Hand-over after the visit: drone water sampler

The customer fits out industrial multicopters for water authorities and survey firms, whose crews still sample from boats. They want a water sampler to sell on their aircraft: a winch unit under the belly that lowers a sampling vessel on a line, fills it at a chosen depth and brings it home. They expect to take 500 a year.

What it must do:
- Lift 3 kg on the line, vessel included, from 10 m down. Home within 75 s at 24 V.
- Bring at least 0.8 litre from the set depth, right to 0.2 m, and not from the surface. The crew want to see the water, draw it off into bottles and change the vessel with one hand.
- Hold the load if power fails, and notice when the vessel floats or touches the bed.
- If the vessel snags, let the pilot drop it within 10 s.
- Give a live view downward, and the height over the water from 0.5 to 10 m.

Docked, it has 280 mm of length, 210 mm of width and 250 mm below the belly. With the vessel empty it may weigh 1.3 kg.

The aircraft offers four M3 threads in a line fore and aft, 22 mm apart. There is an XT30 lead with 19 to 24 V at up to 8 A, a USB-C lead with 5 V at 3 A, and a second USB-C lead for serial data.

The unit goes on and off without tools and must shift at least 8 mm fore and aft for trim. The fitting has to hold three times the full weight. Whatever releases it will get knocked, so allow 100 N sideways.

The aircraft leans up to 20° while it works. Expect rivers, lakes and harbours, spray, and 0 to 40 °C.

On our side: we mill, turn, print, and cut and fold sheet. Regular suppliers mould, cast, forge, extrude, weld, plate, coil springs and load circuit boards.

# The design

**What pulls on what**

The rated load is 3 kg, so 29 N on the line. With the unit's own 0.72 kg the aircraft fitting carries 36 N, and three times that is 110 N. A lean of 20° turns about a third of it sideways. The winch's own worst pull comes from a snagged vessel, when the motor works against its current limit, so I come back to that after sizing the drive.

**A line that lays itself**

A braided polyethylene cord of 0.6 mm carries 450 N and weighs 2.7 g. Wound in one layer on an 18 mm core, 10.5 m would need about 180 turns and 108 mm of width, with a traversing guide to lay them. A narrow, deep drum needs no guide. Its bed is 5.6 mm wide, for nine turns, and fourteen layers build up to a radius of 17.4 mm inside 20.5 mm flanges. That is 126 turns at a mean radius of 13.2 mm, or 10.4 m. The last guide is 84 mm of rope away, so the rope leans by 1.7° at most. The frame shrouds the flanges to 0.25 mm, less than half a rope, so a loose turn can't climb out.

**Holding without power**

On the top layer 29 N needs 29 × 0.0171 = 0.50 N m. A spur or planetary train of 60:1 at about 75% would ask the motor for only 11 mN m, but it runs backward when power fails and so leaves the load to a brake alone. A single-start worm of module 0.5 on a 10 mm pitch diameter has a lead angle of 2.9° and locks at any friction above 0.047. The price is an efficiency of about 30%. A 23 W brushed motor gives 32 mN m × 60 × 0.3 = 0.576 N m. I count on 0.57, 15% over the need. Lifting lasts about a minute, so the wasted energy matters little.

The current limit of 2 A allows 1 N m. On the almost empty drum that is 1 / 0.0093 = 108 N of rope pull, and I size the load path for it. The wheel pushes the worm with 1 / 0.015 = 67 N. A 5 × 13 × 4 bearing takes that thrust, and a floating cross pin keeps it off the motor. The drum shaft runs in two 6 × 13 × 5 bearings, each loaded with about 90 N at most.

**Filling at depth**

A powered lid would need a cable down the line. I let the water do the work instead. The bucket is an acrylic tube of 138 mm with an 86 mm inlet in its floor. As it sinks, water lifts a loose disc by 26 mm and swings two flaps open on top. When it stops, they fall shut. The gap under the lifted disc is π × 86 × 26 = 7,000 mm², more than the inlet's 5,800 mm². The narrowest way is the ring between disc and wall, π × (66² − 57.4²) = 3,300 mm² less the posts, so the flushing needs a test.

A 316 steel ring under the disc is both seat and ballast. It weighs 90 g, or 0.77 N under water, which keeps the rope taut on the way down. The floor, flaps, rim and posts are laser-cut acrylic. The rim hangs on a dovetail of each handle bracket. The wall is bonded to floor and rim, where even 108 N over the rim joint's 1,070 mm² is about 0.1 MPa on average. The peak beside the brackets has to be tested. A capped spout fills the bottles.

The handle is printed in PA12. As a plain beam under 108 N its 13 × 9.5 mm crown sees 17 MPa before the screw holes. A union nut with an M20 × 1.5 thread joins it to the rope's plug.

**Slack, docking and letting go**

The rope turns down over a roller on a sprung lever. The spring's 1.1 N at 11 mm balances the rope at about 44 mm, so the lever swings at 0.3 N and moves a magnet off a Hall switch. A silicone cone centres the plug, and its hinged carrier works a sealed microswitch.

A knife would need an actuator and a clean edge. Instead the rope bends by 8° round an 18 W alumina rod, so a snagged rope presses itself onto the heat. A ceramic eyelet below takes the side load. At 20° the rope swings 7.5 mm out by the cone's mouth, which has a radius of 12 mm.

**Metal from rope to aircraft**

A milled 6061 frame and side plate carry the drum, and reach through the cover to a milled rail. The housing's plastic doesn't bear the rope's load. Bearing seats and worm centres need machining anyway, so at 500 a year I mill these pieces from solid.

The rail slides onto a T-shaped bracket, and a sprung pin drops into one of three slots 4.6 mm apart. The pin's barrel stands out where it gets knocked, so it is hardened.

The housing is curved and thin, so its two halves are moulded in ABS with 2 mm walls, draft, and slides for the side openings. The lamp lenses are moulded polycarbonate.

**Boards and leads**

The main board sits in the tail behind the XT30 and USB-C sockets, above a fisheye camera and a 0.5 to 10 m radar. The drive board sits in the nose beside the motor. If the USB plug falls out, a converter on the 24 V side feeds the 5 V rail. Power leads run along one wall and signal leads along the other, outside the wet drum bay. Leads between shell and winch lie in loops, so they can be plugged with the cover lifted.

Motor, worm set, bearings, seal, encoder, switches, heater, camera, radar and connectors are bought.

**Building and mending it**

The drum shaft goes into the frame with its wheel, then the drum, worm and motor. The gear case is greased and closed. The side plate follows with the slack lever, and the rope is knotted through a window in the plate. Encoder, heater, drive board and dock come next. The slack spring is set before the dock carrier hides it. The finished winch is screwed to cover and rail, and the whole is lowered into the shell.

A new rope goes in through the same window, with cover, rail and encoder off.

**Check against the brief**

- 3 kg: met by the sum, 0.57 N m against 0.50. The worm's efficiency and the drag of seal and rope guides are to be tested.
- 10 m: met, 10.4 m on the drum.
- 75 s at 24 V: met by the sum, 121 turns at 113 rpm take 64 s, which leaves 11 s for starting and docking. At 19 V it is about 85 s.
- 0.8 litre: the bucket holds 1.16 litre. How much of it arrives is to be tested, since only the sample's weight closes the seal. Docked at 20° it can lose 55 × tan 20° × 13,700 mm² = 0.27 litre past the flaps, leaving 0.89. A wall 15 mm shorter would leave only 0.69.
- From the set depth, to 0.2 m: not met, and to be tested. Near 10 m the rope leaves the core at only 0.11 m/s, and the water may barely hold the disc open. The 1.16 litre needs about 0.35 m of sinking to change through 3,300 mm². So the controller bobs the bucket, and lets it sink three times from 0.1 m above the set depth to 0.1 m below it, 0.6 m in all. That leaves 0.1 m for the errors of rope count and radar, which have to be measured. Disc and flaps must weigh less under water. How light they can be and still fall shut has to be found by trial.
- Clear view of the sample, bottling: met by the clear wall and the spout.
- One-handed change: not met, since nothing keeps the bucket from turning with the knob. The knob is only finger tight, which is a weak spot. A quick coupling that locks itself and opens with one hand must replace the union nut. How it latches, carries 108 N and still fits the dock cone has to be worked out.
- Holding without power: not met, and to be tested under vibration, which can lower the worm's friction. The shorted motor is a second line only while its bridge has power. The motor must get a spring-applied brake that grips without power; 0.50 N m / 60 = 8 mN m holds even a frictionless worm.
- Floating or grounding noticed: to be tested at the 0.3 N setting.
- Release in 10 s: to be tested, wet and at 19 V. Afterwards the rope is a workshop job.
- View and height: the modules are rated for it. To be tested over moving water. The customer must say whether the serial lead carries live video.
- Size: met as drawn, 250 × 138 × 239 mm within 280 × 210 × 250. Under 10 mm is free behind the motor, so the nose must grow for the brake. Whether the 30 mm of length left is enough has to be checked on the chosen brake. Nothing keys the bucket's direction, and docked with its spout sideways it makes the width 163 mm, or with it forward the length 264 mm.
- 1.3 kg: not yet shown. The mass budget is 1.20 kg as drawn. The pieces weigh 1.16 kg with the aircraft bracket, and 0.04 kg is allowed for the leads and the parts on the boards. Brake, longer nose and coupling must fit in the 0.10 kg left, and their weight has to be worked out.
- Aircraft threads and leads: met, with four holes 22 mm apart, an XT30 and two USB-C sockets. The 24 V input is fused at 5 A of the 8 A, and the 5 V side needs 1 A of its 3 A.
- No tools, 8 mm of trim: met, 9.2 mm.
- Three times the weight: met. Spread along the bracket's wings, 110 N straight down gives under 4 MPa. Ten times that, for a one-sided pull at 20°, would still be far below the 240 MPa of 6061-T6.
- 100 N knock: met in the hardened barrel, about 375 MPa against over 1,000. Not shown for the thread, under 3 mm long, that holds it in the aluminium rail; that has to be worked out.
- 20° lean: met for the rope's way out, 7.5 mm of 12, and for the lock pin, where 110 × sin 20° = 38 N gives under 50 MPa against 200 for 303 steel. Docking at that lean is to be tested.
- Spray and 0 to 40 °C: not met, and to be tested. The housing is vented, so the boards must be varnished, and the bare aluminium anodised for harbours; neither is in the model yet. The 303 and 420 steel parts need rinsing after brackish water.

A snag at full depth can pull the aircraft with 108 N before the current limit stops the motor. If the aircraft itself pulls away, the worm holds and the force can rise further, so it must hover until the rope is cut. A weak link at the plug must part before either pull endangers the aircraft. Its load, well over 29 N, has to be worked out from the aircraft's spare thrust.

Open points, not yet in the model that follows:
- Holding up its release: weak link, brake and the longer nose for it, coupling, varnish and anodising, and lighter disc and flaps.

design.py (build123d, millimetres) builds the pieces and their assembly, and ends with product, the parts list, where each made piece names the folder of its shop programs. Its other words: bodies: what moves as one, the first standing still; joins: how the copies of a body hold; joints: a tree, each at 0 in the pose drawn; after: joints that move first; holds_by: the pair that keeps a setting, or hand, or load; stops: copies that meet at the end of a range; couples: gears, screws, belts and cables; followers: pushed along until they touch; springs: their two ends; cables: drawn only; order: each copy with the way it comes from, and how far; show: about six seconds of the product at work; stands: false if it is held, hung or bolted down; mounted: what a wall, door or bench holds; comes_out: pulls right out; slack: loose by nature, but captive; carries: the load of its use; yearly: how many are made in a year; spec: the ratings, loads, sizes and flows of such a product; turn: leaves its place by turning; drives: what moves each axis; tools: tool points with their payload; unit: two parts of one bought reducer or screw. Part 1 of 4:

FILE: design.py
"""Drone water sampler: a worm-driven winch in a moulded housing, with a self-closing acrylic bucket.

x runs from nose to tail with the rope on x = y = 0; heights count from the base of the docked bucket.
"""

import functools
import math

from build123d import *


# ---- Housing
WALL = 2
NOSE_X, TAIL_X = -79, 170
TOP_Z, BELLY_Z, TAIL_UNDER_Z = 230, 160.5, 201.5
SEAM_Z, TAIL_SEAM_Z = 219, 224  # the joint of shell and cover climbs to the tail
SEAM_CLIMB = (36, 72)
HALF, NOSE_HALF = 42, 32  # half widths at the seam
CREASE_X = -57.5
NOSE_RAKE = math.tan(math.radians(17.5))
SIDE_LEAN = math.tan(math.radians(3.5))
DRAFT = math.tan(math.radians(1))
# x, half width, underside, width and height of the lower corner, half width of the flat top
NOSE_ROW = (NOSE_X, NOSE_HALF, 167, 7, 7, 26)
BODY_ROW = (CREASE_X, HALF, BELLY_Z, 9, 9, 35)
WAIST_ROWS = [
    (27, HALF, BELLY_Z, 9, 9, 35),
    (34.5, 41.9, 167.5, 9, 11, 35),
    (42, 41.2, 176, 9, 13, 34.7),
    (49.5, 39.4, 186, 8.5, 13, 33.5),
    (57, 36.2, 195.5, 7.5, 10, 31),
    (64.5, 32.3, 200.4, 6, 7, 28),
    (72, 29, 201.4, 5, 5.3, 25),
    (79.5, 27.3, TAIL_UNDER_Z, 5, 5, 23.3),
    (87, 27, TAIL_UNDER_Z, 5, 5, 23),
]
TAIL_ROW = (155, 27, TAIL_UNDER_Z, 5, 5, 23)
END_ROW = (TAIL_X, 21, 206, 4, 4, 17.5)
NOSE_TOP_Z, END_TOP_Z = 223, 227
NOSE_WALL = 3.2
NOSE_PANEL = [(51, 40, 5), (43, 27, 3.5), (35, 15, 2.5)]  # rim, floor and raised middle: width, height, corner
NOSE_PANEL_Z, NOSE_PANEL_DEPTH = 194, 1.6
SIDE_PANEL_FOOT = [(-41, 211), (-33.5, 180.5), (17.5, 180.5), (25, 211)]
SIDE_PANEL_FACE = [(-33, 210), (-27, 186.5), (12, 186.5), (18, 210)]
OUTLET_D, DOCK_RING_D, DOCK_LOBE, RELIEF, RELIEF_ROUND = 31, 40, (33, 7), 1.5, 0.8
FUNNEL_DEPTH = 1.7  # inside the dock ring: what drips from the winch runs to the outlet
VENT_X, VENT_W, VENT_PITCH, VENTS = (44.5, 56), 2.4, 5.4, 6
GRILLE, GRILLE_FOOT, GRILLE_SLOPE = (22, 35), (46.8, 180.2), 55.5  # the raised ribs beside the vents: length and width, x and z of their lower edge
CAMERA_X, CAMERA_POD, CAMERA_POD_Z = 96, (27, 20.5), 189.5
RADAR_X, RADAR_POD_D, RADAR_POD_Z = 133, 29, 192.5
POD_PAD = (114.5, 71, 34)  # middle, length, width
POD_LIP, POD_ROUND, NOSE_ROUND = 1.5, 1.5, 1.2
CAMERA_HOLE, RADAR_HOLE = 14.3, 19
POD_SEAT_H, CAMERA_SEAT, RADAR_SEAT = 2, 16.4, 22.4  # straight bores squeeze the O-rings 14 x 1.5 and 20 x 1.5 sideways by 20%
USB_X, USB_Z, XT30_X, XT30_Z, SOCKET_BEVEL = (98.5, 117.5), 218.8, 137, 218, 0.6
TAIL_LAMP, TAIL_LAMP_Z, TAIL_FLANGE = (30, 7), 214.5, (33.5, 11.5, 1.3)
WINDOW_X, WINDOW, WINDOW_T = 124.5, (58, 16), 1
COVER_SCREWS = [(-44, 34.5, 204), (35, 34.5, 214), (83, 21, 222), (158, 17, 222)]  # x, half spacing, height of the seat
WELL_D, BOSS_D, INSERT_D, INSERT_L = 5.5, 6.6, 3.5, 4
COVER_HOLE, COVER_BOSS_D = 3.1, 7.4  # ISO 273 coarse, since shell and cover shrink differently over 200 mm
LAMP_OUTLINE = [(1, 0), (17, 0), (17, 15.5), (1, 20.5)]  # on the nose's corner facet, from its front edge
LAMP_Z, LAMP_PROUD, LAMP_BEVEL = 183, 2.3, math.tan(math.radians(30))
LAMP_BOSS, LAMP_SLOPE = [(4, 1.4), (15.6, 1.4), (15.6, 14.5), (4, 18.1)], 1.8  # the raised middle, and the width of its flanks
LAMP_RIB, PRISM_PITCH, PRISM_DEPTH = ((2.5, 10), (1.6, 16), 1.5), 1, 0.2  # the rib's middle, size and height
LAMP_MIDDLE = (9, 8)

# ---- Mount
RAIL_X, RAIL_HALF, RAIL_FLANGE_HALF, RAIL_FLANGE_T = (-52, 30), 14, 25, 2.5
RAIL_Z, RAIL_TOP_Z = TOP_Z - RAIL_FLANGE_T, 239
RAIL_SCREWS_X, RAIL_SCREWS_Y = (-45, -11, 9), 19.5
FRAME_STAY = (34.5, 21)  # two more screws hold the cover to the frame
PLINTH_X = (-15, 13)  # here the frame reaches through the cover to the rail
FRAME_TOP_Z = RAIL_Z - WALL
SLIDE_HALF, SLIDE_NECK_HALF, SLIDE_TOP_Z, SLIDE_PLAY = 10.2, 6.2, 237, 0.2  # the rail's T-slot
SLIDE_KEY = 1.3  # the far wing is so much wider, and the unit goes on one way round only
BRACKET_X = (-55, 36, 42.5)  # stop head, end of the neck, tip of the tongue
BRACKET_TONGUE_Z, BRACKET_EYE_X, BRACKET_RAMP_X = 235.5, 38.8, (30.5, 34.5)  # the ramp lifts the rail's lips onto the wings
BRACKET_SCREWS_X = (-42, -20, 2, 24)  # M3 x 8 into the aircraft
BRACKET_POCKET = ((-47.5, -7.5, 0), (18.5, 7.5, 4.6))  # saves weight
M3_HOLE, M3_SINK, BRACKET_SEAT, RAIL_EDGE, RAIL_CORNER = 3.4, 6.8, (6, 6), 0.8, 1.5
LOCK_X, LOCK_Z, LOCK_PULL, LOCK_STEP = 22.4, 234, 3.5, 4.6
LOCK_SLOT, LOCK_SLOT_Z = 4.2, 26
LOCK_BANDS, LOCK_BAND = (31.3, 33.3), (0.5, 4.7)  # two rings in the knurl: where they start, their width and radius
# Turned pieces are given as (radius, z) round their half section
LOCK_WEB = (17, 18.5)  # in the barrel, between the spring and the knob's shank
LOCK_BARREL = [(2, -3.7), (2.6, -3.7), (3, -3.3), (3, -1.1), (2.65, -1.1), (2.65, 0), (3.75, 0), (3.75, 28.7), (3.45, 29), (2, 29), (2, LOCK_WEB[1]), (1.1, LOCK_WEB[1]), (1.1, LOCK_WEB[0]), (2, LOCK_WEB[0])]
LOCK_PIN = [(0, -6.5), (1.05, -6.5), (1.45, -6.1), (1.45, -3), (1.95, -2.5), (1.95, 4), (1.3, 4), (1.3, LOCK_WEB[0] - LOCK_PULL), (1, LOCK_WEB[0] - LOCK_PULL), (1, 22), (0.7, 22.3), (0, 22.3)]
LOCK_PIN_SLOT = (0.5, 0.8)  # in its tip, for the screwdriver that holds it while the knob is tightened: width and depth
LOCK_KNOB = [(1, 19), (1.65, 19), (1.95, 19.3), (1.95, LOCK_SLOT_Z), (3.5, LOCK_SLOT_Z), (3.5, 29.2), (4.6, 29.2), (5, 29.6), (5, 35.5), (4.5, 36), (0, 36), (0, 23.7), (1, 23.7)]
LOCK_SPRING = dict(wire=0.5, outer=3.7, active_coils=13, free_length=16.5, fitted_length=13)

# ---- Winch
DRUM_X, DRUM_Z = 23, 202
# The bed is nine ropes and 0.2 wide, and 84 mm of rope from the eyelet: at under 2 degrees of fleet the rope lays itself
DRUM_CORE_R, DRUM_FLANGE_R, DRUM_HALF, DRUM_WEB, HUB_R = 9, 20.5, 2.8, (3.9, 5.1), 6  # the flanges' outer faces at rim and core
ROPE_D, ROPE_TURNS, ROPE_LAYERS, ROPE_OUT = 0.6, 9, 14, 10000
ROPE_HALF = ROPE_TURNS * ROPE_D / 2
ROPE_PACK_R = DRUM_CORE_R + ROPE_LAYERS * ROPE_D
BAY_R = DRUM_FLANGE_R + 0.25  # it shrouds the flanges all round, closer than half a rope
FRAME_Y, BAY_END_Y, CHAMBER_END_Y, GEAR_FLOOR_Y = (-13.5, 24.5), 8.5, 6.2, 12
FRAME_UNDER_Z, FRONT_X = 172, -11
FRAME_REAR = [(33.5, FRAME_UNDER_Z), (48.5, 191.5), (48.5, 220), (43, FRAME_TOP_Z)]
TOE_X, TOE_Y, TOE_Z, BROW_Z = -21.5, 2.5, 180, 211.5
POCKET_R = 2.6
FRAME_POCKETS = {  # they save weight
    "far": [((-9.2, 8, 190.5), (0.2, FRAME_Y[1], 199)), ((-9.2, 8, 205), (0.4, FRAME_Y[1], 218.5)), ((-7.8, 8, 213.5), (5.5, FRAME_Y[1], 225.5)), ((39, 10.5, 213), (46.7, FRAME_Y[1], 219.5))],
    "under": [((13.5, 10.5, FRAME_UNDER_Z), (30.5, 22.7, 174.7))],
}
ROPE_SLOT = ((-8, -DRUM_HALF, 217.5), (21, DRUM_HALF, RAIL_Z))  # from the drum's top to the roller's front, where a threading wire goes straight down; rail and cover close it
DRAIN = ((13.5, -ROPE_HALF, FRAME_UNDER_Z), (23, ROPE_HALF, 184))
MODULE, WHEEL_TEETH, WHEEL_WIDTH, WORM_PITCH_D, BACKLASH = 0.5, 60, 5, 10, 0.06
WHEEL_R, WORM_LEAD, HELIX = MODULE * WHEEL_TEETH / 2, math.pi * MODULE, math.degrees(math.atan(MODULE / WORM_PITCH_D))
WORM_R, WORM_ROOT_R = WORM_PITCH_D / 2 + MODULE, WORM_PITCH_D / 2 - 1.25 * MODULE
WORM_Y, WORM_Z, WORM_X = 16.5, DRUM_Z - WHEEL_R - WORM_PITCH_D / 2, -8.5
WORM_HUB, WORM_HALF = (8.5, 6), 7.5  # diameter and length; half the thread's length
CROSS_PIN, DRIVE_PIN_X, WORM_PIN_X, DRIVE_SLOT = (1.5, 8), -5.5, 12.5, (1.6, 5)  # the slot's width and depth
GEAR_CASE_D, TUNNEL_D, PILOT_WAY, THRUST_BEARING_X, TAIL_BEARING_X, END_PLAY = 34, 11.6, 13.1, (3, 7), (33, 37), 0.15
CAP_SCREW_R, CAP_SCREW_ANGLES = 20, (-10, 90, 190)
SHAFT_R, LAND_R, KEY, KEY_DEPTH, KEY_Y = 3, 4, (8, 2), (1.2, 1), (-4, 21.3)  # DIN 6885 A 2 x 2 x 8: length and width; depth in shaft and hub
WAVE_WASHER, PAD_Y = (12.6, 10, 0.2, 0.8), -19.5  # outside, bore, strip and working height; the face of the side plate's pads
SHAFT_Y, BEARING_Y = (-22, 31), (PAD_Y + WAVE_WASHER[3], 26)
PLATE_WEB_Y, PLATE_LUG_Y, PLATE_LUG_Z, PLATE_LUG_W, SWITCH_PAD = -16, -24.5, 219, 8, (-8, 17, 14.3)  # the pad's front, length, height
PLATE_SCREWS = [(-11.5, 215.5), (45, 216), (34, 180), (13, 176.5)]
PLATE_DOWEL = (41.5, 221)  # with the lever's pivot it locates the side plate
LEAD_IN, SIDE_TAP, FRONT_TAP, TOP_TAP, LUG_TAP, DOWEL_DEPTH, PIVOT_DEPTH = 0.3, 7, 6, 7.5, 10, 5, 2.8
LIP_SEAL, BEARING_WIDTH, DRUM_SEAT = (12, 3), 5, 13.01  # the 686 bearings' outer rings slide in H7 seats
JOURNAL_WAY, CIRCLIP_WAY, MOTOR_SCREW_ROOM = 7.5, 11.5, (5.5, 1.8)
SCREW_HOLE = 2.7
PIN_HOLE, THRUST_SEAT, WORM_SEAT, ROLLER_SEAT = 2.98, 12.99, 8.99, 6.99  # press fits for 3 mm dowels and the 695, 684 and 683 bearings
ENCODER_SIZE, ENCODER_PITCH, ENCODER_GAP, SPACER_BORE, SPACER_HOLE = 23, 16, 5, 9.6, 2.4
MOTOR_D, MOTOR_L, MOTOR_PILOT_D, MOTOR_SCREW_R, MOTOR_PLATE_T = 26, 42, 13, 10.5, 2
MOTOR_X = FRONT_X - MOTOR_PLATE_T
MOTOR_PLATE_SCREWS = [(17.5, 202), (0, 190), (-9, 195)]  # y, z
STANDOFF_D, STANDOFFS = 4.2, [(-29, 186), (-29, 206.5), (-2, 201), (27, 206.5)]  # y, z
TIE_X, TIE_SPAN, TIE_STRAP, TIE_HEAD = -16, 6.6, (2.5, 1), (4.7, 5, 3.6)  # the leads are tied to the two upper standoffs
PIVOT, ROLLER, MAGNET, SLACK_SEAT = (-4.5, 183), (-0.5, 218.5), (-2.25, 209), (6.5, 180.4)  # x, z on the slack lever
HALL, HALL_HOLE = (MAGNET[0] + 1.8, MAGNET[1]), 4.1  # a slack rope swings the magnet off it
PIVOT_HOLE, DOWEL_HOLE, ROLLER_HOLE, MAGNET_SEAT = 3.1, 3.02, 2.93, (2.9, 2)
LEVER_Y, LEVER_HUB_R, LEVER_STEM, LEVER_TAIL_R, LEVER_HEAD_R, LEVER_PLAY, LEVER_THROW = (-13.3, 6), 3.2, 5, 1.6, 6, 0.5, 3
ROLLER_R, ROLLER_HALF, FORK_HALF, ROPE_ROOM = 5, 3, 3.2, 1
ROLLER_PIN = (2.99, 18)  # 3 h8: it slides through the roller's bearings, and is tight only in the lever
SLACK_SPRING_Y, ADJUSTER_L = -9, 4
SLACK_SPRING = dict(wire=0.25, outer=3, active_coils=6, free_length=8.5, fitted_length=4.4)
HEATER, HEATER_X, HEATER_BACK = (8, 18, 3.8), -0.5, 1.3  # the holder's sizes and middle, and the bar between its two cheeks
HEATER_ROD, HEATER_SPAN = (2.5, 14), 10  # the rod's diameter and length, and how much of it lies free between the cheeks
FAIRLEAD_PLATE, FAIRLEAD_DRAIN, FAIRLEAD_SCREW_X, FAIRLEAD_TAP, FAIRLEAD_SINK, SEAT_PLAY = (20, 12, 2), 5, 7, 4.4, (2.2, 4.6), 0.1
HEATER_Z = FRAME_UNDER_Z + FAIRLEAD_PLATE[2]
ROD = (-(HEATER_ROD[0] + ROPE_D) / 2, HEATER_Z + HEATER[2] / 2)  # x, z; the rope turns down round its back
LEAD_GROOVE_HALF, LEAD_SPAN = 3, 2
SPIGOT_D, SPIGOT_Z, EYELET, EYELET_LIP = 8, 166.5, (6, 4, 1.6), (5, 0.5)  # the eyelet's diameter, length and bore; the lip's bore and height
DOCK_HINGE, KNUCKLE, KNUCKLE_EDGE, KNUCKLE_Y, HINGE_DEPTH = (24.5, 175.5), 6, 1, (-8.8, 4.3), 22.5
HINGE_GRIP, HINGE_SCREW_L = 4, 6  # the hinge pin stands so far out of the side plate; the set screw that holds it
KNUCKLE_ROOM = ((DOCK_HINGE[0] - 5, KNUCKLE_Y[0] - 0.2, FRAME_UNDER_Z), (DOCK_HINGE[0] + 5, KNUCKLE_Y[1] + 0.2, DOCK_HINGE[1] + 3.8))
DOCK_T, DOCK_R, DOCK_HOLE, DOCK_DRAIN, DOCK_SPRINGS = 4.5, 14.3, 11, (17, 0, 5.5), [(9.5, 8.5), (-9.5, -8.5)]  # the drain's x, y and diameter
DOCK_STOP, STOP_HOLE, STOP_SEAT, SHOULDER = (-18, -1.5), 5.2, (8.5, 1.3), (4, 6, 7)  # the shoulder's diameter and length, and the head's diameter
CONE_SEAT, SPRING_SEAT_D, SPRING_SINK = (25.4, 1.7), 4.4, 1  # the seat squeezes the cone's 2 mm flange by 15%
CLAMP_R, CLAMP_T, CLAMP_GAP, CLAMP_SCREW_R, CLAMP_SCREW_ANGLE, CLAMP_LUG_R, CLAMP_HOLE = (9.9, 13.8), 1.5, 1, 15.5, 55, 2.8, 2.3
DOCK_SPRING = dict(wire=0.35, outer=4, active_coils=5, free_length=10, fitted_length=6)
SWITCH_X, SWITCH_Z, SWITCH_T, SWITCH_PITCH, SWITCH_TRAVEL = 1.5, 177.2, 5.8, 6.5, 0.7
SWITCH_Y = PAD_Y - SWITCH_T / 2
KNOT_HOLE = (1.2, DRUM_CORE_R + 0.8)  # diameter and radius
KNOT_WINDOW, KNOT_WINDOW_D = (DRUM_X + 7.5, DRUM_Z - 7.5), 5  # in the side plate, under the encoder's spacer: the rope is knotted through it
BOSS_Y, LAND = BEARING_Y[0] + BEARING_WIDTH, (DRUM_WEB[1] - SHAFT_Y[0], WORM_Y - SHAFT_Y[0])  # drum and wheel butt on the two ends of the shaft's land
DRUM = [(3.3, BOSS_Y), (3.9, BOSS_Y), (3.9, BOSS_Y + 0.7), (HUB_R, BOSS_Y + 0.7), (HUB_R, -DRUM_WEB[1]), (DRUM_CORE_R, -DRUM_WEB[1]), (DRUM_FLANGE_R, -DRUM_WEB[0]), (DRUM_FLANGE_R, -DRUM_HALF), (DRUM_CORE_R, -DRUM_HALF), (DRUM_CORE_R, DRUM_HALF), (DRUM_FLANGE_R, DRUM_HALF), (DRUM_FLANGE_R, DRUM_WEB[0]), (DRUM_CORE_R, DRUM_WEB[1]), (3.3, DRUM_WEB[1]), (3.01, DRUM_WEB[1] - 0.3), (3.01, BOSS_Y + 0.3)]
SHAFT = [(2.05, 0), (2.7, 0), (SHAFT_R, 0.3), (SHAFT_R, LAND[0]), (3.7, LAND[0]), (LAND_R, LAND[0] + 0.8), (LAND_R, LAND[1]), (SHAFT_R, LAND[1]), (SHAFT_R, 52.5), (2.5, 53), (0, 53), (0, 2), (2.05, 2)]
THRUST_Z, CLIP_Z = THRUST_BEARING_X[0] - WORM_X, TAIL_BEARING_X[1] + END_PLAY - WORM_X
WORM_SHAFT = [(2.45, 0), (3.45, 0), (3.75, 0.3), (3.75, THRUST_Z), (2.5, THRUST_Z), (2.5, 40.7), (2.2, 41), (2, 41), (2, CLIP_Z - 0.1), (1.9, CLIP_Z - 0.1), (1.9, CLIP_Z + 0.4), (2, CLIP_Z + 0.4), (2, 46.9), (1.7, 47.2), (0, 47.2), (0, 9.5), (2.15, 9.5), (2.15, 0.3)]
WHEEL_RECESS_R = 12.5
WHEEL_HUB = [(3.3, 0), (HUB_R, 0), (HUB_R, 8.7), (HUB_R - 0.3, 9), (3.9, 9), (3.9, 9.5), (3.01, 9.5), (3.01, 0.3)]
GEAR_CAP = [(15, -2), (16.6, -2), (16.99, -1.6), (16.99, 0), (23, 0), (23, 2.5), (9, 2.5), (9, 7.8), (8.5, 8.3), (0, 8.3), (0, 7.1), (5, 7.1), (5, 6.5), (DRUM_SEAT / 2, 6.5), (DRUM_SEAT / 2, 1.5), (6.8, 1.2), (15, 1.2)]
ROLLER_SECTION = [(ROLLER_SEAT / 2 + LEAD_IN, -ROLLER_HALF), (ROLLER_R, -ROLLER_HALF), (ROLLER_R, ROLLER_HALF), (ROLLER_SEAT / 2, ROLLER_HALF), (ROLLER_SEAT / 2, LEAD_IN - ROLLER_HALF)]

# ---- Dock and coupling
KNOB_Z, KNOB_H, KNOB_R, KNOB_FLUTES, FLUTE_D, KNOB_TAB = 136.5, 10.5, 16.7, 40, 1.5, (4, 20)
KNOB = [(10.3, 0), (KNOB_TAB[1], 0), (KNOB_TAB[1], 4.5), (KNOB_R, 9.8), (16, KNOB_H), (7.6, KNOB_H), (7.6, 8.5), (10.2, 8.5), (10.2, 6), (10, 6), (10, 0.3)]
STUD = [(0, 0.3), (9, 0.3), (10, 1.3), (10, 5.8), (9, 6.8), (0, 6.8)]
STUD_SCREW_Y, STUD_SEAT = 4.5, (3.2, 6, 2.8)  # hole, counterbore and its depth
PLUG = [(2.5, 6.8), (8.9, 6.8), (8.9, 8.5), (7.5, 8.5), (7.5, 11), (3.25, 26.5), (2.5, 27.6), (1.5, 28), (0.6, 28), (0.6, 19), (2.5, 19)]
CONE = [(12, KNOB_H), (14.2, KNOB_H), (14.8, 11.2), (14.8, 13.5), (10.5, 23), (9.7, 31), (12.5, 31), (12.5, 33), (5, 33), (5, 23)]

# ---- Bucket
BUCKET_R, BUCKET_WALL, BUCKET_H, FLOOR_T, RIM_T = 69, 3, 97, 6, 3
INLET_R, RIM_INNER_R = 43, 55
BALLAST_R, BALLAST_T, DISC_T, DISC_PLAY = 57.3, 2.5, 2, 0.3
VALVE_SEAL_T, BALLAST_TAPE_T = 0.5, 0.5
BALLAST_Z = FLOOR_T + BALLAST_TAPE_T
VALVE_SEAT_Z = BALLAST_Z + BALLAST_T
POST_T, POST_R, POST_TOP_Z, HOOK_Z, HOOK_R = 6, (57.7, 65.2), 46, 37.5, 47
POST_TENON, POST_TENON_L, MORTISE_DEPTH = (6, 4, 1.6), 3.5, 4  # milled, so that the sheet's thickness doesn't count: width, thickness, corner
SPOUT_Z, SPOUT_ANGLE = 14.5, 11
SPOUT = [(3, 0), (5, 0), (5, 18.5), (5.3, 18.5), (5.3, 19.5), (4.4, 22), (3, 22)]
SPOUT_CAP = [(4.8, BUCKET_WALL), (6.7, BUCKET_WALL), (6.7, 27.5), (0, 27.5), (0, 24), (4.8, 24)]
EAR_Y, EAR_T, TENON_HALF, EAR_POCKET = 60.5, 6, 15, (6.5, 104.5, 2.5)  # the bracket's window: half width, top, depth
DOVETAIL_ANGLE, DOVETAIL_RUN_OUT, GLUE_GAP = 60, 2.2, 0.05  # the tenon's flanks, and the cutter's radius under the rim
DOVETAIL_FLARE = RIM_T / math.tan(math.radians(DOVETAIL_ANGLE))
FLAP_R, FLAP_T, FLAP_TIP, FLAP_GAP, FLAP_PLAY, HINGE_X, FLAP_OPEN = 61.5, 3, 68, 0.8, 0.4, 3.3, 62.5
HINGE_Z, HINGE_EAR_Y, HINGE_EAR_W, HINGE_ROOT_R, HINGE_HOLE = BUCKET_H + FLAP_T / 2, 64.5, 4, 0.4, 5.2
HANDLE_W, HANDLE_T, HANDLE_END_Z, HANDLE_CROWN_Z, HANDLE_SCREW_X, HANDLE_HOLE = 13, 7.5, 110.25, 127, 3.1, 3.3
HANDLE_KNEES, HANDLE_BEND_R, HANDLE_EDGE = (51, 36), 13, 2  # y of its lower and upper bends
HANDLE_BELLY = 2  # the swinging bucket twists the crown, which is so much deeper on its underside
HANDLE_NECK = (HANDLE_W + 0.6, 17.6, 6)  # length, width, corner; it passes the crests of the knob's thread

# ---- Electronics
PCB_T = 1.6
XT30_BODY, XT30_Y = (10.2, 5.2, 9), -26.2  # XT30PW-M: width, height and length; its mouth
XT30_PINS, XT30_ANCHORS = (2.5, 13.1, 1.6, 1.9), (5.5, 3.1, 0.8, 1)  # half spacing, distance from the mouth, diameter, hole
MAIN_BOARD_Z = XT30_Z - XT30_BODY[1] / 2 - PCB_T
STATUS_LAMPS, STATUS_PITCH = 6, 7.5
MAIN_BOARD_SCREWS = [(80, 0), (111, -13), (111, 13), (149, -13), (149, 13)]
SENSOR_Z, SENSOR_SCREW_Y, SENSOR_HOLE = 208, 16, 2.4
HORN_EAR_R, HORN_EAR_T, HORN_WAIST_R = 2.5, 1.5, 6.5
RADAR_Z = SENSOR_Z + HORN_EAR_T
PILOT_D, POST_D = 1.7, 4.4  # for 2.2 mm tapping screws
MAIN_BOARD = [(66, -16.5), (88, -16.5), (88, -24.3), (153, -24.3), (153, 21.5), (88, 21.5), (88, 14.5), (66, 14.5)]
DRIVE_BOARD = [(-33, 181.5), (TOE_Y, 181.5), (TOE_Y, 196), (31, 196), (31, 223), (-33, 223)]  # y, z
DRIVE_BOARD_X = FRONT_X - 8
LAMP_BOARD, LAMP_BOARD_T, LENS_DEPTH, LENS_LAND = (12, 11), 1, 2.1, 0.5
SOCKET_Y = -26.8
MAIN_PLUGS = {"power": (70, 8.5), "control": (66, -7), "tail lamp": (153, 0), "camera": (CAMERA_X + 7, 17.8), "radar": (RADAR_X + 7, 17.8)}  # x, y of each mouth
DRIVE_PLUGS = {"power": (25.5, 218), "motor": (16.3, 219), "heater": (24.6, 199.5), "control": (-18, 218.5), "encoder": (-24, 197), "slack": (-19.5, 186), "dock": (-11.5, 186), "near lamp": (-3, 186), "far lamp": (-3, 192.5)}  # y, z
RADAR_LENS = [(0, 0), (9.3, 1.1), (9.3, POD_LIP), (10, POD_LIP), (10, 3.6), (12, 3.6), (12, 4.8), (0, 4.8)]
HORN_Z = (SENSOR_Z - RADAR_POD_Z, RADAR_Z - RADAR_POD_Z)  # under and over its ears
RADAR_HORN = [(10, 5), (12, 5), (12, 7.5), (9.5, 7.5), (5.5, 13.3), (5.5, HORN_Z[0]), (19, HORN_Z[0]), (19, HORN_Z[1]), (2.5, HORN_Z[1]), (2.5, 15.7)]


# ======== Housing

ALONG_X, ALONG_Y = Rot(0, 90, 0), Rot(-90, 0, 0)  # lay a piece's z along +x or +y
UP = (Align.CENTER, Align.CENTER, Align.MIN)
DOWN = (Align.CENTER, Align.CENTER, Align.MAX)


def pairs(*places):
    """Each (x, y, ...) and its twin on the other side."""
    return [(x, side * y, *rest) for x, y, *rest in places for side in (-1, 1)]


def far_side(vector):
    return Vector(vector.X, -vector.Y, vector.Z)


def seam_z(x):
    share = min(max((x - SEAM_CLIMB[0]) / (SEAM_CLIMB[1] - SEAM_CLIMB[0]), 0), 1)
    return SEAM_Z + share * (TAIL_SEAM_Z - SEAM_Z)


def half_width(half, z):
    return half + (z - SEAM_Z) * SIDE_LEAN


def outline_across(x, rake, right_side):
    """A closed, symmetric outline across x from the runs of its right side: (y, z) pairs are lines, triples round corners."""
    runs = [*right_side, *([(-y, z) for y, z in run[::-1]] for run in right_side[::-1])]
    runs = [[Vector(x - (z - SEAM_Z) * rake, y, z) for y, z in run] for run in runs]
    edges = []
    for run, following in zip(runs, runs[1:] + runs[:1]):
        edges.append(Edge.make_line(*run) if len(run) == 2 else Edge.make_bezier(*run, weights=[1, math.sqrt(0.5), 1]))
        if (run[-1] - following[0]).length > 1e-6:
            edges.append(Edge.make_line(run[-1], following[0]))
    return Wire(edges)


def shell_outline(row, rake, side, floor):
    x, half, under, wide, high, _ = row
    half, under, wide, high = half - side, under + floor, wide - side * 0.9, high - floor * 0.9
    corner = [(half_width(half, under) - wide, under), (half_width(half, under), under), (half_width(half, under + high), under + high)]
    return outline_across(x, rake, [corner, [corner[-1], (half_width(half, TOP_Z), TOP_Z)]])


def cover_outline(row, rake, side, roof, top=TOP_Z):
    x, half, *_, flat = row
    seam = seam_z(x)
    edge, knee = half_width(half, seam) - side, seam + 0.8 - roof * 0.25
    flat, top = flat - side * 0.4, top - roof
    slope = Vector(flat - edge, top - knee) * 0.25
    crown = [(flat - slope.X, top - slope.Y), (flat, top), (flat - 1.2, top)]
    skirt = (edge - (knee - seam) * SIDE_LEAN, knee)
    return outline_across(x, rake, [[(edge + (seam - 213) * SIDE_LEAN, 213), skirt], [skirt, crown[0]], crown])


def waist_slopes(column):
    """How much thicker than the wall each waist row is drawn, since it cuts a slope."""
    inner = [math.hypot(1, (b[column] - a[column]) / (b[0] - a[0])) for a, b in zip(WAIST_ROWS, WAIST_ROWS[2:])]
    return [1.15 if column == 2 else 1, *inner, 1]


def skinned(nose, waist, tail):
    """One solid: flat facets to the nose and the tail's end, one flowing skin through the waist."""
    runs = [Solid.make_loft([*nose, waist[0]], ruled=True), Solid.make_loft(waist), Solid.make_loft([waist[-1], *tail], ruled=True)]
    faces = [sorted(run.faces(), key=lambda face: face.center().X) for run in runs]
    return Solid(Shell(faces[0][:-1] + faces[1][1:-1] + faces[2][1:])).fix()


@functools.cache
def shell_form(wall=0):
    """The lower shell's outside, or with a wall the room in it; both run on above the seam."""
    front = wall * NOSE_WALL / WALL
    nose_row = (NOSE_X + front, NOSE_HALF + front * 0.46, NOSE_ROW[2] - front * 0.3, *NOSE_ROW[3:])
    nose = [shell_outline(nose_row, NOSE_RAKE, wall * 1.1, wall * 1.05), shell_outline((CREASE_X + wall * 0.25, *BODY_ROW[1:]), NOSE_RAKE, wall, wall)]
    waist = [shell_outline(row, 0, wall * a, wall * b) for row, a, b in zip(WAIST_ROWS, waist_slopes(1), waist_slopes(2))]
    end_row = (TAIL_X - wall, END_ROW[1] + wall * 0.4, END_ROW[2] - wall * 0.3, *END_ROW[3:])
    return skinned(nose, waist, [shell_outline(TAIL_ROW, 0, wall, wall), shell_outline(end_row, -2 * DRAFT, wall * 1.08, wall)])


@functools.cache
def cover_form(wall=0):
    """The cover's outside, or with a wall the room in it; both run on below the seam."""
    nose_row = (NOSE_X + wall * 1.2, NOSE_HALF + wall * 0.55, *NOSE_ROW[2:])
    nose = [cover_outline(nose_row, -2 * DRAFT, wall * 1.1, wall * 0.7, NOSE_TOP_Z), cover_outline(BODY_ROW, NOSE_RAKE, wall, wall)]
    waist = [cover_outline(row, 0, wall * a, wall) for row, a in zip(WAIST_ROWS, waist_slopes(1))]
    end_row = (TAIL_X + 0.35 - wall, END_ROW[1] + wall * 0.4, *END_ROW[2:])
    return skinned(nose, waist, [cover_outline(TAIL_ROW, 0, wall, wall), cover_outline(end_row, 2 * DRAFT, wall * 1.08, wall * 0.7, END_TOP_Z)])


def beyond_seam(side):
    """All that lies above (1) or below (-1) the seam."""
    far = SEAM_Z + side * 120
    with BuildPart() as space:
        with BuildSketch(Plane.XZ):
            Polygon((-200, SEAM_Z), (SEAM_CLIMB[0], SEAM_Z), (SEAM_CLIMB[1], TAIL_SEAM_Z), (300, TAIL_SEAM_Z), (300, far), (-200, far), align=None)
        extrude(amount=150, both=True)
    return space.part


def lofted(*steps):
    """A straight-sided solid through (plane, sketch) steps."""
    return Solid.make_loft([(plane * sketch).face().outer_wire() for plane, sketch in steps], ruled=True)


def level(z, x=0, y=0):
    return Plane((x, y, z))


def rounded_box(width, height, radius):
    with BuildSketch() as outline:
        RectangleRounded(width, height, radius)
    return outline.sketch


def rounded_polygon(points, radius, inset=0):
    with BuildSketch() as outline:
        Polygon(*points, align=None)
        if inset:
            offset(amount=-inset, kind=Kind.INTERSECTION)
        fillet(outline.vertices(), radius)
    return outline.sketch


def tapered(x, y, z0, z1, d0, d1):
    """An upright round boss or core, d0 across at z0 and d1 at z1."""
    if z0 > z1:
        z0, z1, d0, d1 = z1, z0, d1, d0
    return Solid.make_cylinder(d0 / 2, z1 - z0, level(z0, x, y)) if d0 == d1 else Solid.make_cone(d0 / 2, d1 / 2, z1 - z0, level(z0, x, y))


def round_end(solid, radius, axis=Axis.Z):
    """Rounds the rim of a solid's first face along an axis."""
    return solid.fillet(radius, solid.faces().sort_by(axis)[0].edges())


def nose_plane(depth=0):
    return Plane((NOSE_X + (SEAM_Z - NOSE_PANEL_Z) * NOSE_RAKE, 0, NOSE_PANEL_Z), x_dir=(0, -1, 0), z_dir=(-1, 0, -NOSE_RAKE)).offset(-depth)


def lamp_plane():
    """The nose's corner facet on the socket side: x runs aft, y up its front edge, z outward."""
    corner = Vector(NOSE_X + (SEAM_Z - LAMP_Z) * NOSE_RAKE, -half_width(NOSE_HALF, LAMP_Z), LAMP_Z)
    up = Vector(-NOSE_RAKE, -SIDE_LEAN, 1)
    out = Vector(CREASE_X - NOSE_X, NOSE_HALF - HALF, 0).cross(up)
    return Plane(corner, x_dir=up.cross(out), z_dir=out)


def socket_plane(x, z, y):
    return Plane((x, y, z), x_dir=(1, 0, 0), z_dir=(0, -1, 0))


def tail_plane():
    return Plane((TAIL_X + (TAIL_LAMP_Z - SEAM_Z) * 2 * DRAFT, 0, TAIL_LAMP_Z), x_dir=(0, 1, 0), z_dir=(1, 0, -2 * DRAFT))


@functools.cache
def shell_outside():
    """The lower shell as a solid block, with all that stands out of it."""
    with BuildPart() as block:
        add(round_end(shell_form(), NOSE_ROUND, Axis.X))
        face_y = half_width(HALF, SIDE_PANEL_FACE[0][1]) - 0.08
        lean = Plane((0, -face_y, SIDE_PANEL_FACE[0][1]), x_dir=(1, 0, 0), z_dir=(0, -1, -DRAFT * 0.6))
        foot, face = ([(x, z - SIDE_PANEL_FACE[0][1]) for x, z in points] for points in (SIDE_PANEL_FOOT, SIDE_PANEL_FACE))
        panel = lofted((lean.offset(-1.8), rounded_polygon(foot, 5)), (lean, rounded_polygon(face, 3)))
        add([panel, panel.mirror(Plane.XZ)])
        add(round_end(tapered(0, 0, BELLY_Z - RELIEF, BELLY_Z + 0.5, DOCK_RING_D - 1, DOCK_RING_D + 0.3), RELIEF_ROUND))
        reach, width = DOCK_LOBE
        lobe = lofted(*((level(z, (reach + 12) / 2), rounded_box(reach - 12 - less, width - less, 2.4)) for z, less in ((BELLY_Z - RELIEF + 0.2, 1), (BELLY_Z + 0.5, 0))))
        add([round_end(lobe, RELIEF_ROUND).rotate(Axis.Z, 45 + 90 * k) for k in range(4)])
        slope = Plane((GRILLE_FOOT[0], 0, GRILLE_FOOT[1]), x_dir=Vector(1, 0, 0).rotate(Axis.Y, -GRILLE_SLOPE), z_dir=Vector(0, 0, -1).rotate(Axis.Y, -GRILLE_SLOPE))
        add(lofted(*((slope.offset(-depth), Pos(GRILLE[0] / 2, 0) * rounded_box(GRILLE[0] + depth / 2, GRILLE[1] + depth / 2, 0.6)) for depth in (WALL, 0))))
        middle, length, width = POD_PAD
        add(lofted(*((level(z, middle), rounded_box(length - less, width - less, 6)) for z, less in ((TAIL_UNDER_Z - 1, 1.5), (TAIL_UNDER_Z + 0.5, 0)))))
        add([round_end(pod(0), POD_ROUND) for pod in (camera_pod, radar_pod)])
    return block.part


def camera_pod(wall):
    root, tip = (size - 2 * wall for size in CAMERA_POD)
    floor, top = CAMERA_POD_Z + (POD_LIP + POD_SEAT_H) * bool(wall), TAIL_UNDER_Z + (3 if wall else 0)
    grow = (root - tip) / (TAIL_UNDER_Z - CAMERA_POD_Z)
    return lofted(*((level(z, CAMERA_X), rounded_box(size := tip + grow * (z - CAMERA_POD_Z), size, 6.5 - wall)) for z in (floor, top)))


def radar_pod(wall):
    floor = RADAR_POD_Z + (POD_LIP + POD_SEAT_H) * bool(wall)
    return tapered(RADAR_X, 0, floor, TAIL_UNDER_Z + (3 if wall else 0), RADAR_POD_D - 0.5 - 2 * wall, RADAR_POD_D - 2 * wall)


def shell_floor_z(x):
    """How far down the cover's bosses are cored."""
    return 168 if x < 0 else 177 if x < 40 else TAIL_UNDER_Z + WALL + 0.5


def shell_bosses():
    """Posts for the cover's inserts, the boards and the radar's horn, each with its cored hole."""
    posts, cores = [], []
    for x, y, seat in pairs(*COVER_SCREWS):
        root = shell_floor_z(x)
        posts.append(tapered(x, y, BELLY_Z, seat, BOSS_D + (seat - BELLY_Z) * DRAFT * 1.1, BOSS_D))
        web = [(level(z, x, y + math.copysign(5, y)), rounded_box(1.6 + (seat - z) * DRAFT * 1.1, 6, 0.2)) for z in (BELLY_Z, seat - 0.5)]
        posts.append(lofted(*web))
        cores += [tapered(x, y, seat - INSERT_L - 1, seat + 1, INSERT_D, INSERT_D), tapered(x, y, root, seat - INSERT_L - 1, INSERT_D - 0.1 - (seat - root) * DRAFT, INSERT_D - 0.1)]
    small = [*((x, y, MAIN_BOARD_Z) for x, y in MAIN_BOARD_SCREWS), *pairs((CAMERA_X, SENSOR_SCREW_Y, SENSOR_Z), (RADAR_X, SENSOR_SCREW_Y, SENSOR_Z))]
    for x, y, seat in small:
        posts.append(tapered(x, y, TAIL_UNDER_Z, seat, POST_D + (seat - TAIL_UNDER_Z) * DRAFT * 1.2, POST_D))
        cores.append(tapered(x, y, max(seat - 9, TAIL_UNDER_Z + 0.8), seat + 1, PILOT_D - 0.15, PILOT_D + 0.05))
    return posts, cores


@functools.cache
def shell_room():
    """What the core of the mould fills."""
    posts, cores = shell_bosses()
    with BuildPart() as room:
        add(shell_form(WALL))
        add(posts, mode=Mode.SUBTRACT)
        add([camera_pod(WALL), radar_pod(WALL), *cores])
        for x, z, d in ((CAMERA_X, CAMERA_POD_Z, CAMERA_SEAT), (RADAR_X, RADAR_POD_Z, RADAR_SEAT)):
            add(bore((x, 0, z + POD_LIP + POD_SEAT_H), (0, 0, -1), d, POD_SEAT_H, LEAD_IN))
        add(tapered(0, 0, BELLY_Z + WALL - FUNNEL_DEPTH, BELLY_Z + WALL + 0.5, OUTLET_D - 0.5, DOCK_RING_D + 2))
    return room.part


def shell_openings():
    """Holes that open downward: rope outlet, vents, and the eyes of the two pods."""
    holes = [
        tapered(0, 0, BELLY_Z - 3, BELLY_Z + WALL + 0.5, OUTLET_D + 0.6, OUTLET_D),
        tapered(CAMERA_X, 0, CAMERA_POD_Z - 1, CAMERA_POD_Z + POD_LIP + 0.5, CAMERA_HOLE, CAMERA_HOLE),
        tapered(RADAR_X, 0, RADAR_POD_Z - 1, RADAR_POD_Z + POD_LIP + 0.5, RADAR_HOLE, RADAR_HOLE),
    ]
    for k in range(VENTS):
        x, y = sum(VENT_X) / 2, (k - (VENTS - 1) / 2) * VENT_PITCH
        holes.append(lofted(*((level(z, x, y), rounded_box(VENT_X[1] - VENT_X[0] + more, VENT_W + more, 0.9)) for z, more in ((175, 0.5), (201, -0.3)))))
    return holes


def nose_panel():
    rim, floor, middle = (rounded_box(*size) for size in NOSE_PANEL)
    recess = lofted((nose_plane(-1), rim), (nose_plane(-0.05), rim), (nose_plane(NOSE_PANEL_DEPTH), floor))
    return recess.cut(lofted((nose_plane(NOSE_PANEL_DEPTH + 0.1), rounded_box(NOSE_PANEL[1][0] - 1, NOSE_PANEL[1][1] - 1, 3)), (nose_plane(0.3), middle)))


def lamp_section(depth, play=0):
    """The bevelled seat of a nose lens, at a depth under the facet."""
    inset = depth * LAMP_BEVEL + play
    return rounded_polygon(LAMP_OUTLINE, 2.5 - inset, inset)


def shell_windows():
    """Windows that open sideways, by the axis along which each is drawn."""
    lamp = lofted(*((lamp_plane().offset(-depth), lamp_section(depth)) for depth in (3, -0.5)))
    mouths = [*((x, USB_Z, (9.6, 3.9, 1.7)) for x in USB_X), (XT30_X, XT30_Z, (10.8, 5.8, 0.8))]
    side, bevel = -TAIL_ROW[1], SOCKET_BEVEL + 0.3
    steps = [(side + 3, 0), (side + SOCKET_BEVEL, 0), (side + SOCKET_BEVEL - bevel, bevel), (side - 3, bevel)]
    sockets = [lofted(*((socket_plane(x, z, y), rounded_box(w + 2 * more, h + 2 * more, r + more)) for y, more in steps)) for x, z, (w, h, r) in mouths]
    tail = lofted(*((Plane((TAIL_X + x, 0, TAIL_LAMP_Z), x_dir=(0, 1, 0), z_dir=(1, 0, 0)), rounded_box(*TAIL_LAMP, 2.5)) for x in (-3, 3)))
    return [("-Y", [lamp]), ("+Y", [lamp.mirror(Plane.XZ)]), ("-Y", sockets), ("+X", [tail])]


def make_lower_shell():
    with BuildPart() as shell:
        add(shell_outside())
        add(beyond_seam(1), mode=Mode.SUBTRACT)
        add(shell_room(), mode=Mode.SUBTRACT)
        add(shell_openings(), mode=Mode.SUBTRACT)
        add([nose_panel(), *(cut for _, cuts in shell_windows() for cut in cuts)], mode=Mode.SUBTRACT)
    return shell.part


def tray(z0, z1, more):
    """The recess for the rail, or grown by a wall its underside."""
    length, width = RAIL_X[1] - RAIL_X[0] + 2 * more, 2 * (RAIL_FLANGE_HALF + more)
    return lofted(*((level(z, sum(RAIL_X) / 2), rounded_box(length + (z - z0) * 0.1, width + (z - z0) * 0.1, 2 + more)) for z in (z0, z1)))


@functools.cache
def cover_room():
    """The cover's inside, less its tray, screw wells and lips."""
    solid = [tray(FRAME_TOP_Z, TOP_Z, WALL)]
    solid += [tapered(x, y, seat, TOP_Z, COVER_BOSS_D, COVER_BOSS_D + (TOP_Z - seat) * DRAFT * 1.2) for x, y, seat in pairs(*COVER_SCREWS)]
    solid += [tapered(x, y, FRAME_TOP_Z, TOP_Z, 9, 9.3) for x, y in pairs(FRAME_STAY)]
    solid += [tapered(x, y, SEAM_Z + 1, RAIL_Z, 7.6, 7.9) for x, y in pairs((RAIL_SCREWS_X[0], RAIL_SCREWS_Y))]
    for x0, x1, half in ((-36, 26, HALF), (91, 151, TAIL_ROW[1])):  # lips that locate it in the shell
        seam = seam_z(x0)
        outer = half_width(half, seam - 2) - WALL - 0.15
        for side in (-1, 1):
            steps = [(level(z, (x0 + x1) / 2, side * (outer - 0.6)), rounded_box(x1 - x0 + more, 1.2 + more, 0.3)) for z, more in ((seam - 2, 0), (TOP_Z, 0.3))]
            solid.append(lofted(*steps))
    with BuildPart() as room:
        add(cover_form(WALL))
        add(solid, mode=Mode.SUBTRACT)
    return room.part, solid

def cover_openings():
    """Recesses and holes that open upward."""
    cuts = [tray(RAIL_Z, TOP_Z + 1, 0.2)]
    cuts.append(lofted(*((level(z, sum(PLINTH_X) / 2 + 0.8), rounded_box(PLINTH_X[1] - PLINTH_X[0] + 2.2, 2 * RAIL_FLANGE_HALF - 0.4, 0.3)) for z in (FRAME_TOP_Z - 0.5, RAIL_Z + 0.5))))
    for x, y, seat in pairs(*COVER_SCREWS):
        cuts += [tapered(x, y, seat + 2, TOP_Z + 1, WELL_D - (TOP_Z - seat) * DRAFT * 1.1, WELL_D), tapered(x, y, seat - 0.5, seat + 3, COVER_HOLE, COVER_HOLE)]
    for x, y in pairs(FRAME_STAY):
        cuts += [tapered(x, y, RAIL_Z, TOP_Z + 1, 6, 6.2), tapered(x, y, FRAME_TOP_Z - 0.5, TOP_Z, 3.4, 3.4)]
    cuts += [tapered(x, y, RAIL_Z - 6, TOP_Z, 4, 4) for x, y in pairs((RAIL_SCREWS_X[0], RAIL_SCREWS_Y))]
    for z0, z1, less in ((TOP_Z - WINDOW_T, TOP_Z + 1, -0.3), (TOP_Z - WALL - 0.5, TOP_Z, 6)):
        outline = rounded_box(WINDOW[0] - less, WINDOW[1] - less, (WINDOW[1] - less) / 2 - 0.1)
        cuts.append(lofted((level(z0, WINDOW_X), outline), (level(z1, WINDOW_X), outline)))
    return cuts


def make_top_cover():
    room, fittings = cover_room()
    with BuildPart() as cover:
        add(round_end(cover_form(), NOSE_ROUND, Axis.X))
        add(beyond_seam(-1), mode=Mode.SUBTRACT)
        add(room, mode=Mode.SUBTRACT)
        add([fitting & beyond_seam(-1) for fitting in fittings if fitting.bounding_box().min.Z < seam_z(fitting.center().X)])
        add(cover_openings(), mode=Mode.SUBTRACT)
    return cover.part


def lamp_dome():
    """The hollow under a nose lens's raised middle."""
    return lofted((level(-0.3), rounded_polygon(LAMP_BOSS, 0.6, 1.4)), (level(LAMP_PROUD - 1.3), rounded_polygon(LAMP_BOSS, 0.6, LAMP_SLOPE + 0.8)))


def prism_groove():
    with BuildPart() as groove:
        with BuildSketch(Plane.XZ):
            Trapezoid(4 * PRISM_DEPTH + 0.1, 2 * PRISM_DEPTH, 45, rotation=180)
        extrude(amount=9, both=True)
    return groove.part


def make_nose_lens():
    """A flat rim with a rib along its front edge, and a raised middle with a face of fine prisms."""
    (x, y), (width, length), height = LAMP_RIB
    with BuildPart() as lens:
        seat = [(level(-depth), lamp_section(max(depth, 0), 0.04)) for depth in (LENS_DEPTH, 0)]
        add(lofted(*seat, (level(LENS_LAND), lamp_section(0, 0.15))))
        add(lofted((level(LENS_LAND), rounded_polygon(LAMP_BOSS, 1.5)), (level(LAMP_PROUD), rounded_polygon(LAMP_BOSS, 0.6, LAMP_SLOPE))))
        add(lofted((level(LENS_LAND, x, y), rounded_box(width, length, 0.6)), (level(height, x, y), rounded_box(width - 1, length - 1, 0.2))))
        middle = rounded_polygon(LAMP_BOSS, 1).center() + (0, 0, LAMP_PROUD)
        for turn, count in ((0, 7), (90, 10)):
            with Locations(Pos(middle) * Rot(0, 0, turn)), GridLocations(PRISM_PITCH, 0, count, 1):
                add(prism_groove(), mode=Mode.SUBTRACT)
        with BuildSketch(level(-LENS_DEPTH)):
            add(rounded_polygon(LAMP_OUTLINE, 0.6, 2.7))
        extrude(amount=LENS_DEPTH - 0.2, mode=Mode.SUBTRACT)  # room for the lamp
        add(lamp_dome(), mode=Mode.SUBTRACT)
    return lens.part


def make_far_nose_lens():
    with BuildPart() as lens:
        add(mirror(make_nose_lens(), Plane.YZ, mode=Mode.PRIVATE))
    return lens.part


def make_tail_lens():
    (length, height), back = TAIL_LAMP, -WALL - TAIL_FLANGE[2]
    with BuildPart() as lens:
        with BuildSketch(level(back)):
            RectangleRounded(*TAIL_FLANGE[:2], 3)
        extrude(amount=TAIL_FLANGE[2])
        with BuildSketch(level(-WALL)):
            RectangleRounded(length - 0.2, height - 0.2, 2.4)
        extrude(amount=WALL + 1.1)
        chamfer(lens.edges().group_by(Axis.Z)[-1], 0.6)
        add(lofted((level(back), rounded_box(length - 2.8, height - 2.6, 1.2)), (level(-0.5), rounded_box(length - 3, height - 2.8, 1.1))), mode=Mode.SUBTRACT)
        with BuildSketch(level(back)):
            RectangleRounded(10.5, 8.5, 1)
        extrude(amount=0.4, mode=Mode.SUBTRACT)  # clears the lamp's solder
    return lens.part


def make_status_window():
    with BuildPart() as window:
        with BuildSketch():
            SlotOverall(*WINDOW)
        extrude(amount=WINDOW_T)
    return window.part


# ======== Mount


def half_section(points):
    with BuildSketch(Plane.XZ) as section:
        Polygon(*points, align=None)
    return section.sketch


def plain_turning(points):
    with BuildPart() as piece:
        revolve(half_section(points), Axis.Z)
    return piece.part


def bore(at, along, d, depth, lead_in=0):
    """A hole to subtract, from its mouth inward."""
    mouth = Plane(at, z_dir=along)
    hole = Solid.make_cylinder(d / 2, depth, mouth)
    return hole.fuse(Solid.make_cone(d / 2 + lead_in, d / 2, lead_in, mouth)) if lead_in else hole


def pocket(corner, opposite, axis):
    """A milled pocket to subtract; the cutter stands along the axis."""
    block = Pos(corner) * Solid.make_box(*(Vector(opposite) - Vector(corner)))
    return block.fillet(POCKET_R, block.edges().filter_by(axis))


def spring_tube(wire, outer, fitted_length, **_):
    with BuildPart() as spring:
        Cylinder(outer / 2, fitted_length, align=UP)
        Cylinder(outer / 2 - wire, fitted_length, align=UP, mode=Mode.SUBTRACT)
    return spring.part


def make_lock_spring():
    return spring_tube(**LOCK_SPRING)


def make_rail():
    """Origin on its underside, over the rope."""
    middle, length, height = sum(RAIL_X) / 2, RAIL_X[1] - RAIL_X[0], RAIL_TOP_Z - RAIL_Z
    with BuildPart() as rail:
        with BuildSketch(level(0, middle)):
            RectangleRounded(length, 2 * RAIL_FLANGE_HALF, 2)
        extrude(amount=RAIL_FLANGE_T)
        with BuildSketch(level(0, middle)) as channel:
            Rectangle(length, 2 * RAIL_HALF)
            chamfer(channel.vertices(), RAIL_CORNER)
        extrude(amount=height)
        chamfer(rail.edges().group_by(Axis.Z)[-1], RAIL_EDGE)
        with Locations((middle, SLIDE_KEY / 2, RAIL_FLANGE_T)):
            Box(length, 2 * SLIDE_HALF + SLIDE_KEY, SLIDE_TOP_Z - TOP_Z, align=UP, mode=Mode.SUBTRACT)
        with Locations((middle, 0, RAIL_FLANGE_T)):
            Box(length, 2 * SLIDE_NECK_HALF, height, align=UP, mode=Mode.SUBTRACT)
        with Locations(*pairs(*((x, RAIL_SCREWS_Y, RAIL_FLANGE_T) for x in RAIL_SCREWS_X))):
            CounterSinkHole(M3_HOLE / 2, M3_SINK / 2, RAIL_FLANGE_T, 90)
        add(bore((LOCK_X, -RAIL_HALF, LOCK_Z - RAIL_Z), (0, 1, 0), 6, RAIL_HALF - SLIDE_HALF), mode=Mode.SUBTRACT)  # M6 x 0.5
    return rail.part


def make_aircraft_bracket():
    """The T-bar that stays on the aircraft; origin on its underside, over the rope."""
    head, neck_end, tip = BRACKET_X
    half, neck, base = SLIDE_HALF - SLIDE_PLAY, SLIDE_NECK_HALF - SLIDE_PLAY, TOP_Z + SLIDE_PLAY
    thick, tongue, height = SLIDE_TOP_Z - SLIDE_PLAY - base, BRACKET_TONGUE_Z - base, RAIL_TOP_Z + 0.3 - base
    with BuildPart() as bracket:
        with BuildSketch() as plan:
            near, far = ([(head, half + 3), (RAIL_X[0], half + 3), (RAIL_X[0], wing), (neck_end - 2, wing), (tip, 3.5)] for wing in (half, half + SLIDE_KEY))
            Polygon(*((x, -y) for x, y in near), *far[::-1], align=None)
            fillet(plan.vertices().filter_by(lambda v: v.X > neck_end - 3), 4)
            with Locations((RAIL_X[0] + 1.55, -half), (RAIL_X[0] + 1.55, half + SLIDE_KEY)):
                RectangleRounded(3.1, 3, 1.3, mode=Mode.SUBTRACT)  # reliefs at the stop head
            for k in range(3):  # three slots for the lock pin shift the centre of gravity
                with Locations((LOCK_X + k * LOCK_STEP, -half)):
                    RectangleRounded(3.1, 6, 1.3, mode=Mode.SUBTRACT)
        extrude(amount=thick)
        with BuildSketch(Plane.XZ):
            Polygon((BRACKET_RAMP_X[0], thick), (BRACKET_RAMP_X[1], tongue), (tip, tongue), (tip, thick), align=None)
        extrude(amount=RAIL_HALF, both=True, mode=Mode.SUBTRACT)
        with BuildSketch(level(0, (RAIL_X[0] + neck_end) / 2)):
            RectangleRounded(neck_end - RAIL_X[0], 2 * neck, 3)
        extrude(amount=height)
        with Locations(*(Location((x, 0, 0), (180, 0, 0)) for x in BRACKET_SCREWS_X)):
            CounterBoreHole(M3_HOLE / 2, BRACKET_SEAT[0] / 2, BRACKET_SEAT[1], height)
        with Locations((BRACKET_EYE_X, 0, 0)):
            Hole(M3_HOLE / 2)
        add(pocket(*BRACKET_POCKET, Axis.Z), mode=Mode.SUBTRACT)
    return bracket.part


def make_lock_barrel():
    with BuildPart() as barrel:
        revolve(half_section(LOCK_BARREL), Axis.Z)
        with Locations((0, 0, LOCK_SLOT_Z)):
            Box(10, LOCK_SLOT, 5, align=UP, mode=Mode.SUBTRACT)
    return barrel.part


def make_lock_pin():
    with BuildPart() as pin:
        revolve(half_section(LOCK_PIN), Axis.Z)
        with Locations((0, 0, LOCK_PIN[0][1])):
            Box(10, *LOCK_PIN_SLOT, align=UP, mode=Mode.SUBTRACT)
    return pin.part


def make_lock_knob():
    """Its shank bears side loads in the barrel. Its tongue lies in the barrel's slot; pulled and turned, it rests on the barrel's end."""
    with BuildPart() as knob:
        revolve(half_section(LOCK_KNOB), Axis.Z)
        add([Pos(0, 0, z) * flat_ring(6, LOCK_BAND[1], LOCK_BAND[0]) for z in LOCK_BANDS], mode=Mode.SUBTRACT)
        with Locations(*pairs((0, LOCK_SLOT / 2 - 0.1 + 2, LOCK_SLOT_Z))):
            Box(10, 4, LOCK_KNOB[5][1] - LOCK_SLOT_Z, align=UP, mode=Mode.SUBTRACT)
    return knob.part


# ======== Winch


def across(y):
    """A sketch plane for (x, z) at y; it faces -y."""
    return Plane.XZ.offset(-y)


def frame_outline(front_foot):
    front, back = PLINTH_X
    return [*front_foot, *FRAME_REAR, (back, FRAME_TOP_Z), (back, RAIL_Z), (front, RAIL_Z), (front, BROW_Z), (FRONT_X, BROW_Z)]


def chamber_outline():
    """The slack lever's room; its head stops on the wall at either end."""
    rear, tail = MAGNET[0] + LEVER_STEM / 2 + LEVER_PLAY, Vector(SLACK_SEAT[0] + LEVER_PLAY, SLACK_SEAT[1] + 2)
    with BuildSketch() as chamber:
        with Locations((ROLLER[0] - LEVER_THROW / 2, ROLLER[1])):
            SlotOverall(2 * LEVER_HEAD_R + LEVER_THROW, 2 * (LEVER_HEAD_R + LEVER_PLAY))
        Polygon((-7, PIVOT[1]), (rear, PIVOT[1]), (rear, ROLLER[1]), (-8.2, ROLLER[1]), align=None)
        with Locations(PIVOT):
            Circle(LEVER_HUB_R + LEVER_PLAY)
        SlotCenterPoint(((PIVOT[0] + tail.X) / 2, tail.Y), tail, 6.2)
        offset(amount=2.8)
        offset(amount=-2.8)  # blends every hollow
    return chamber.sketch


def fairlead_outline(play=0):
    with BuildSketch() as outline:
        SlotOverall(FAIRLEAD_PLATE[0] + 2 * play, FAIRLEAD_PLATE[1] + 2 * play)
    return outline.sketch


def heater_room():
    length, width = (size / 2 + SEAT_PLAY for size in HEATER[:2])
    return (HEATER_X - length, -width, FRAME_UNDER_Z), (HEATER_X + length, width, HEATER_Z + HEATER[2] + SEAT_PLAY / 2)


def heater_flue():
    """Open over the rod's free length, so that no drop of water can join it to the frame."""
    (front, _, _), (back, _, roof) = heater_room()
    return (front, -HEATER_SPAN / 2 - SEAT_PLAY, roof), (back, HEATER_SPAN / 2 + SEAT_PLAY, TOE_Z)


def cap_screws():
    return [(DRUM_X + CAP_SCREW_R * math.cos(math.radians(a)), DRUM_Z + CAP_SCREW_R * math.sin(math.radians(a))) for a in CAP_SCREW_ANGLES]


def top_screws(side):
    """Where screws come down into the frame (1) or the side plate (-1): x, y and the height of the face."""
    return [*((x, side * RAIL_SCREWS_Y, RAIL_Z) for x in RAIL_SCREWS_X[1:]), (FRAME_STAY[0], side * FRAME_STAY[1], FRAME_TOP_Z)]
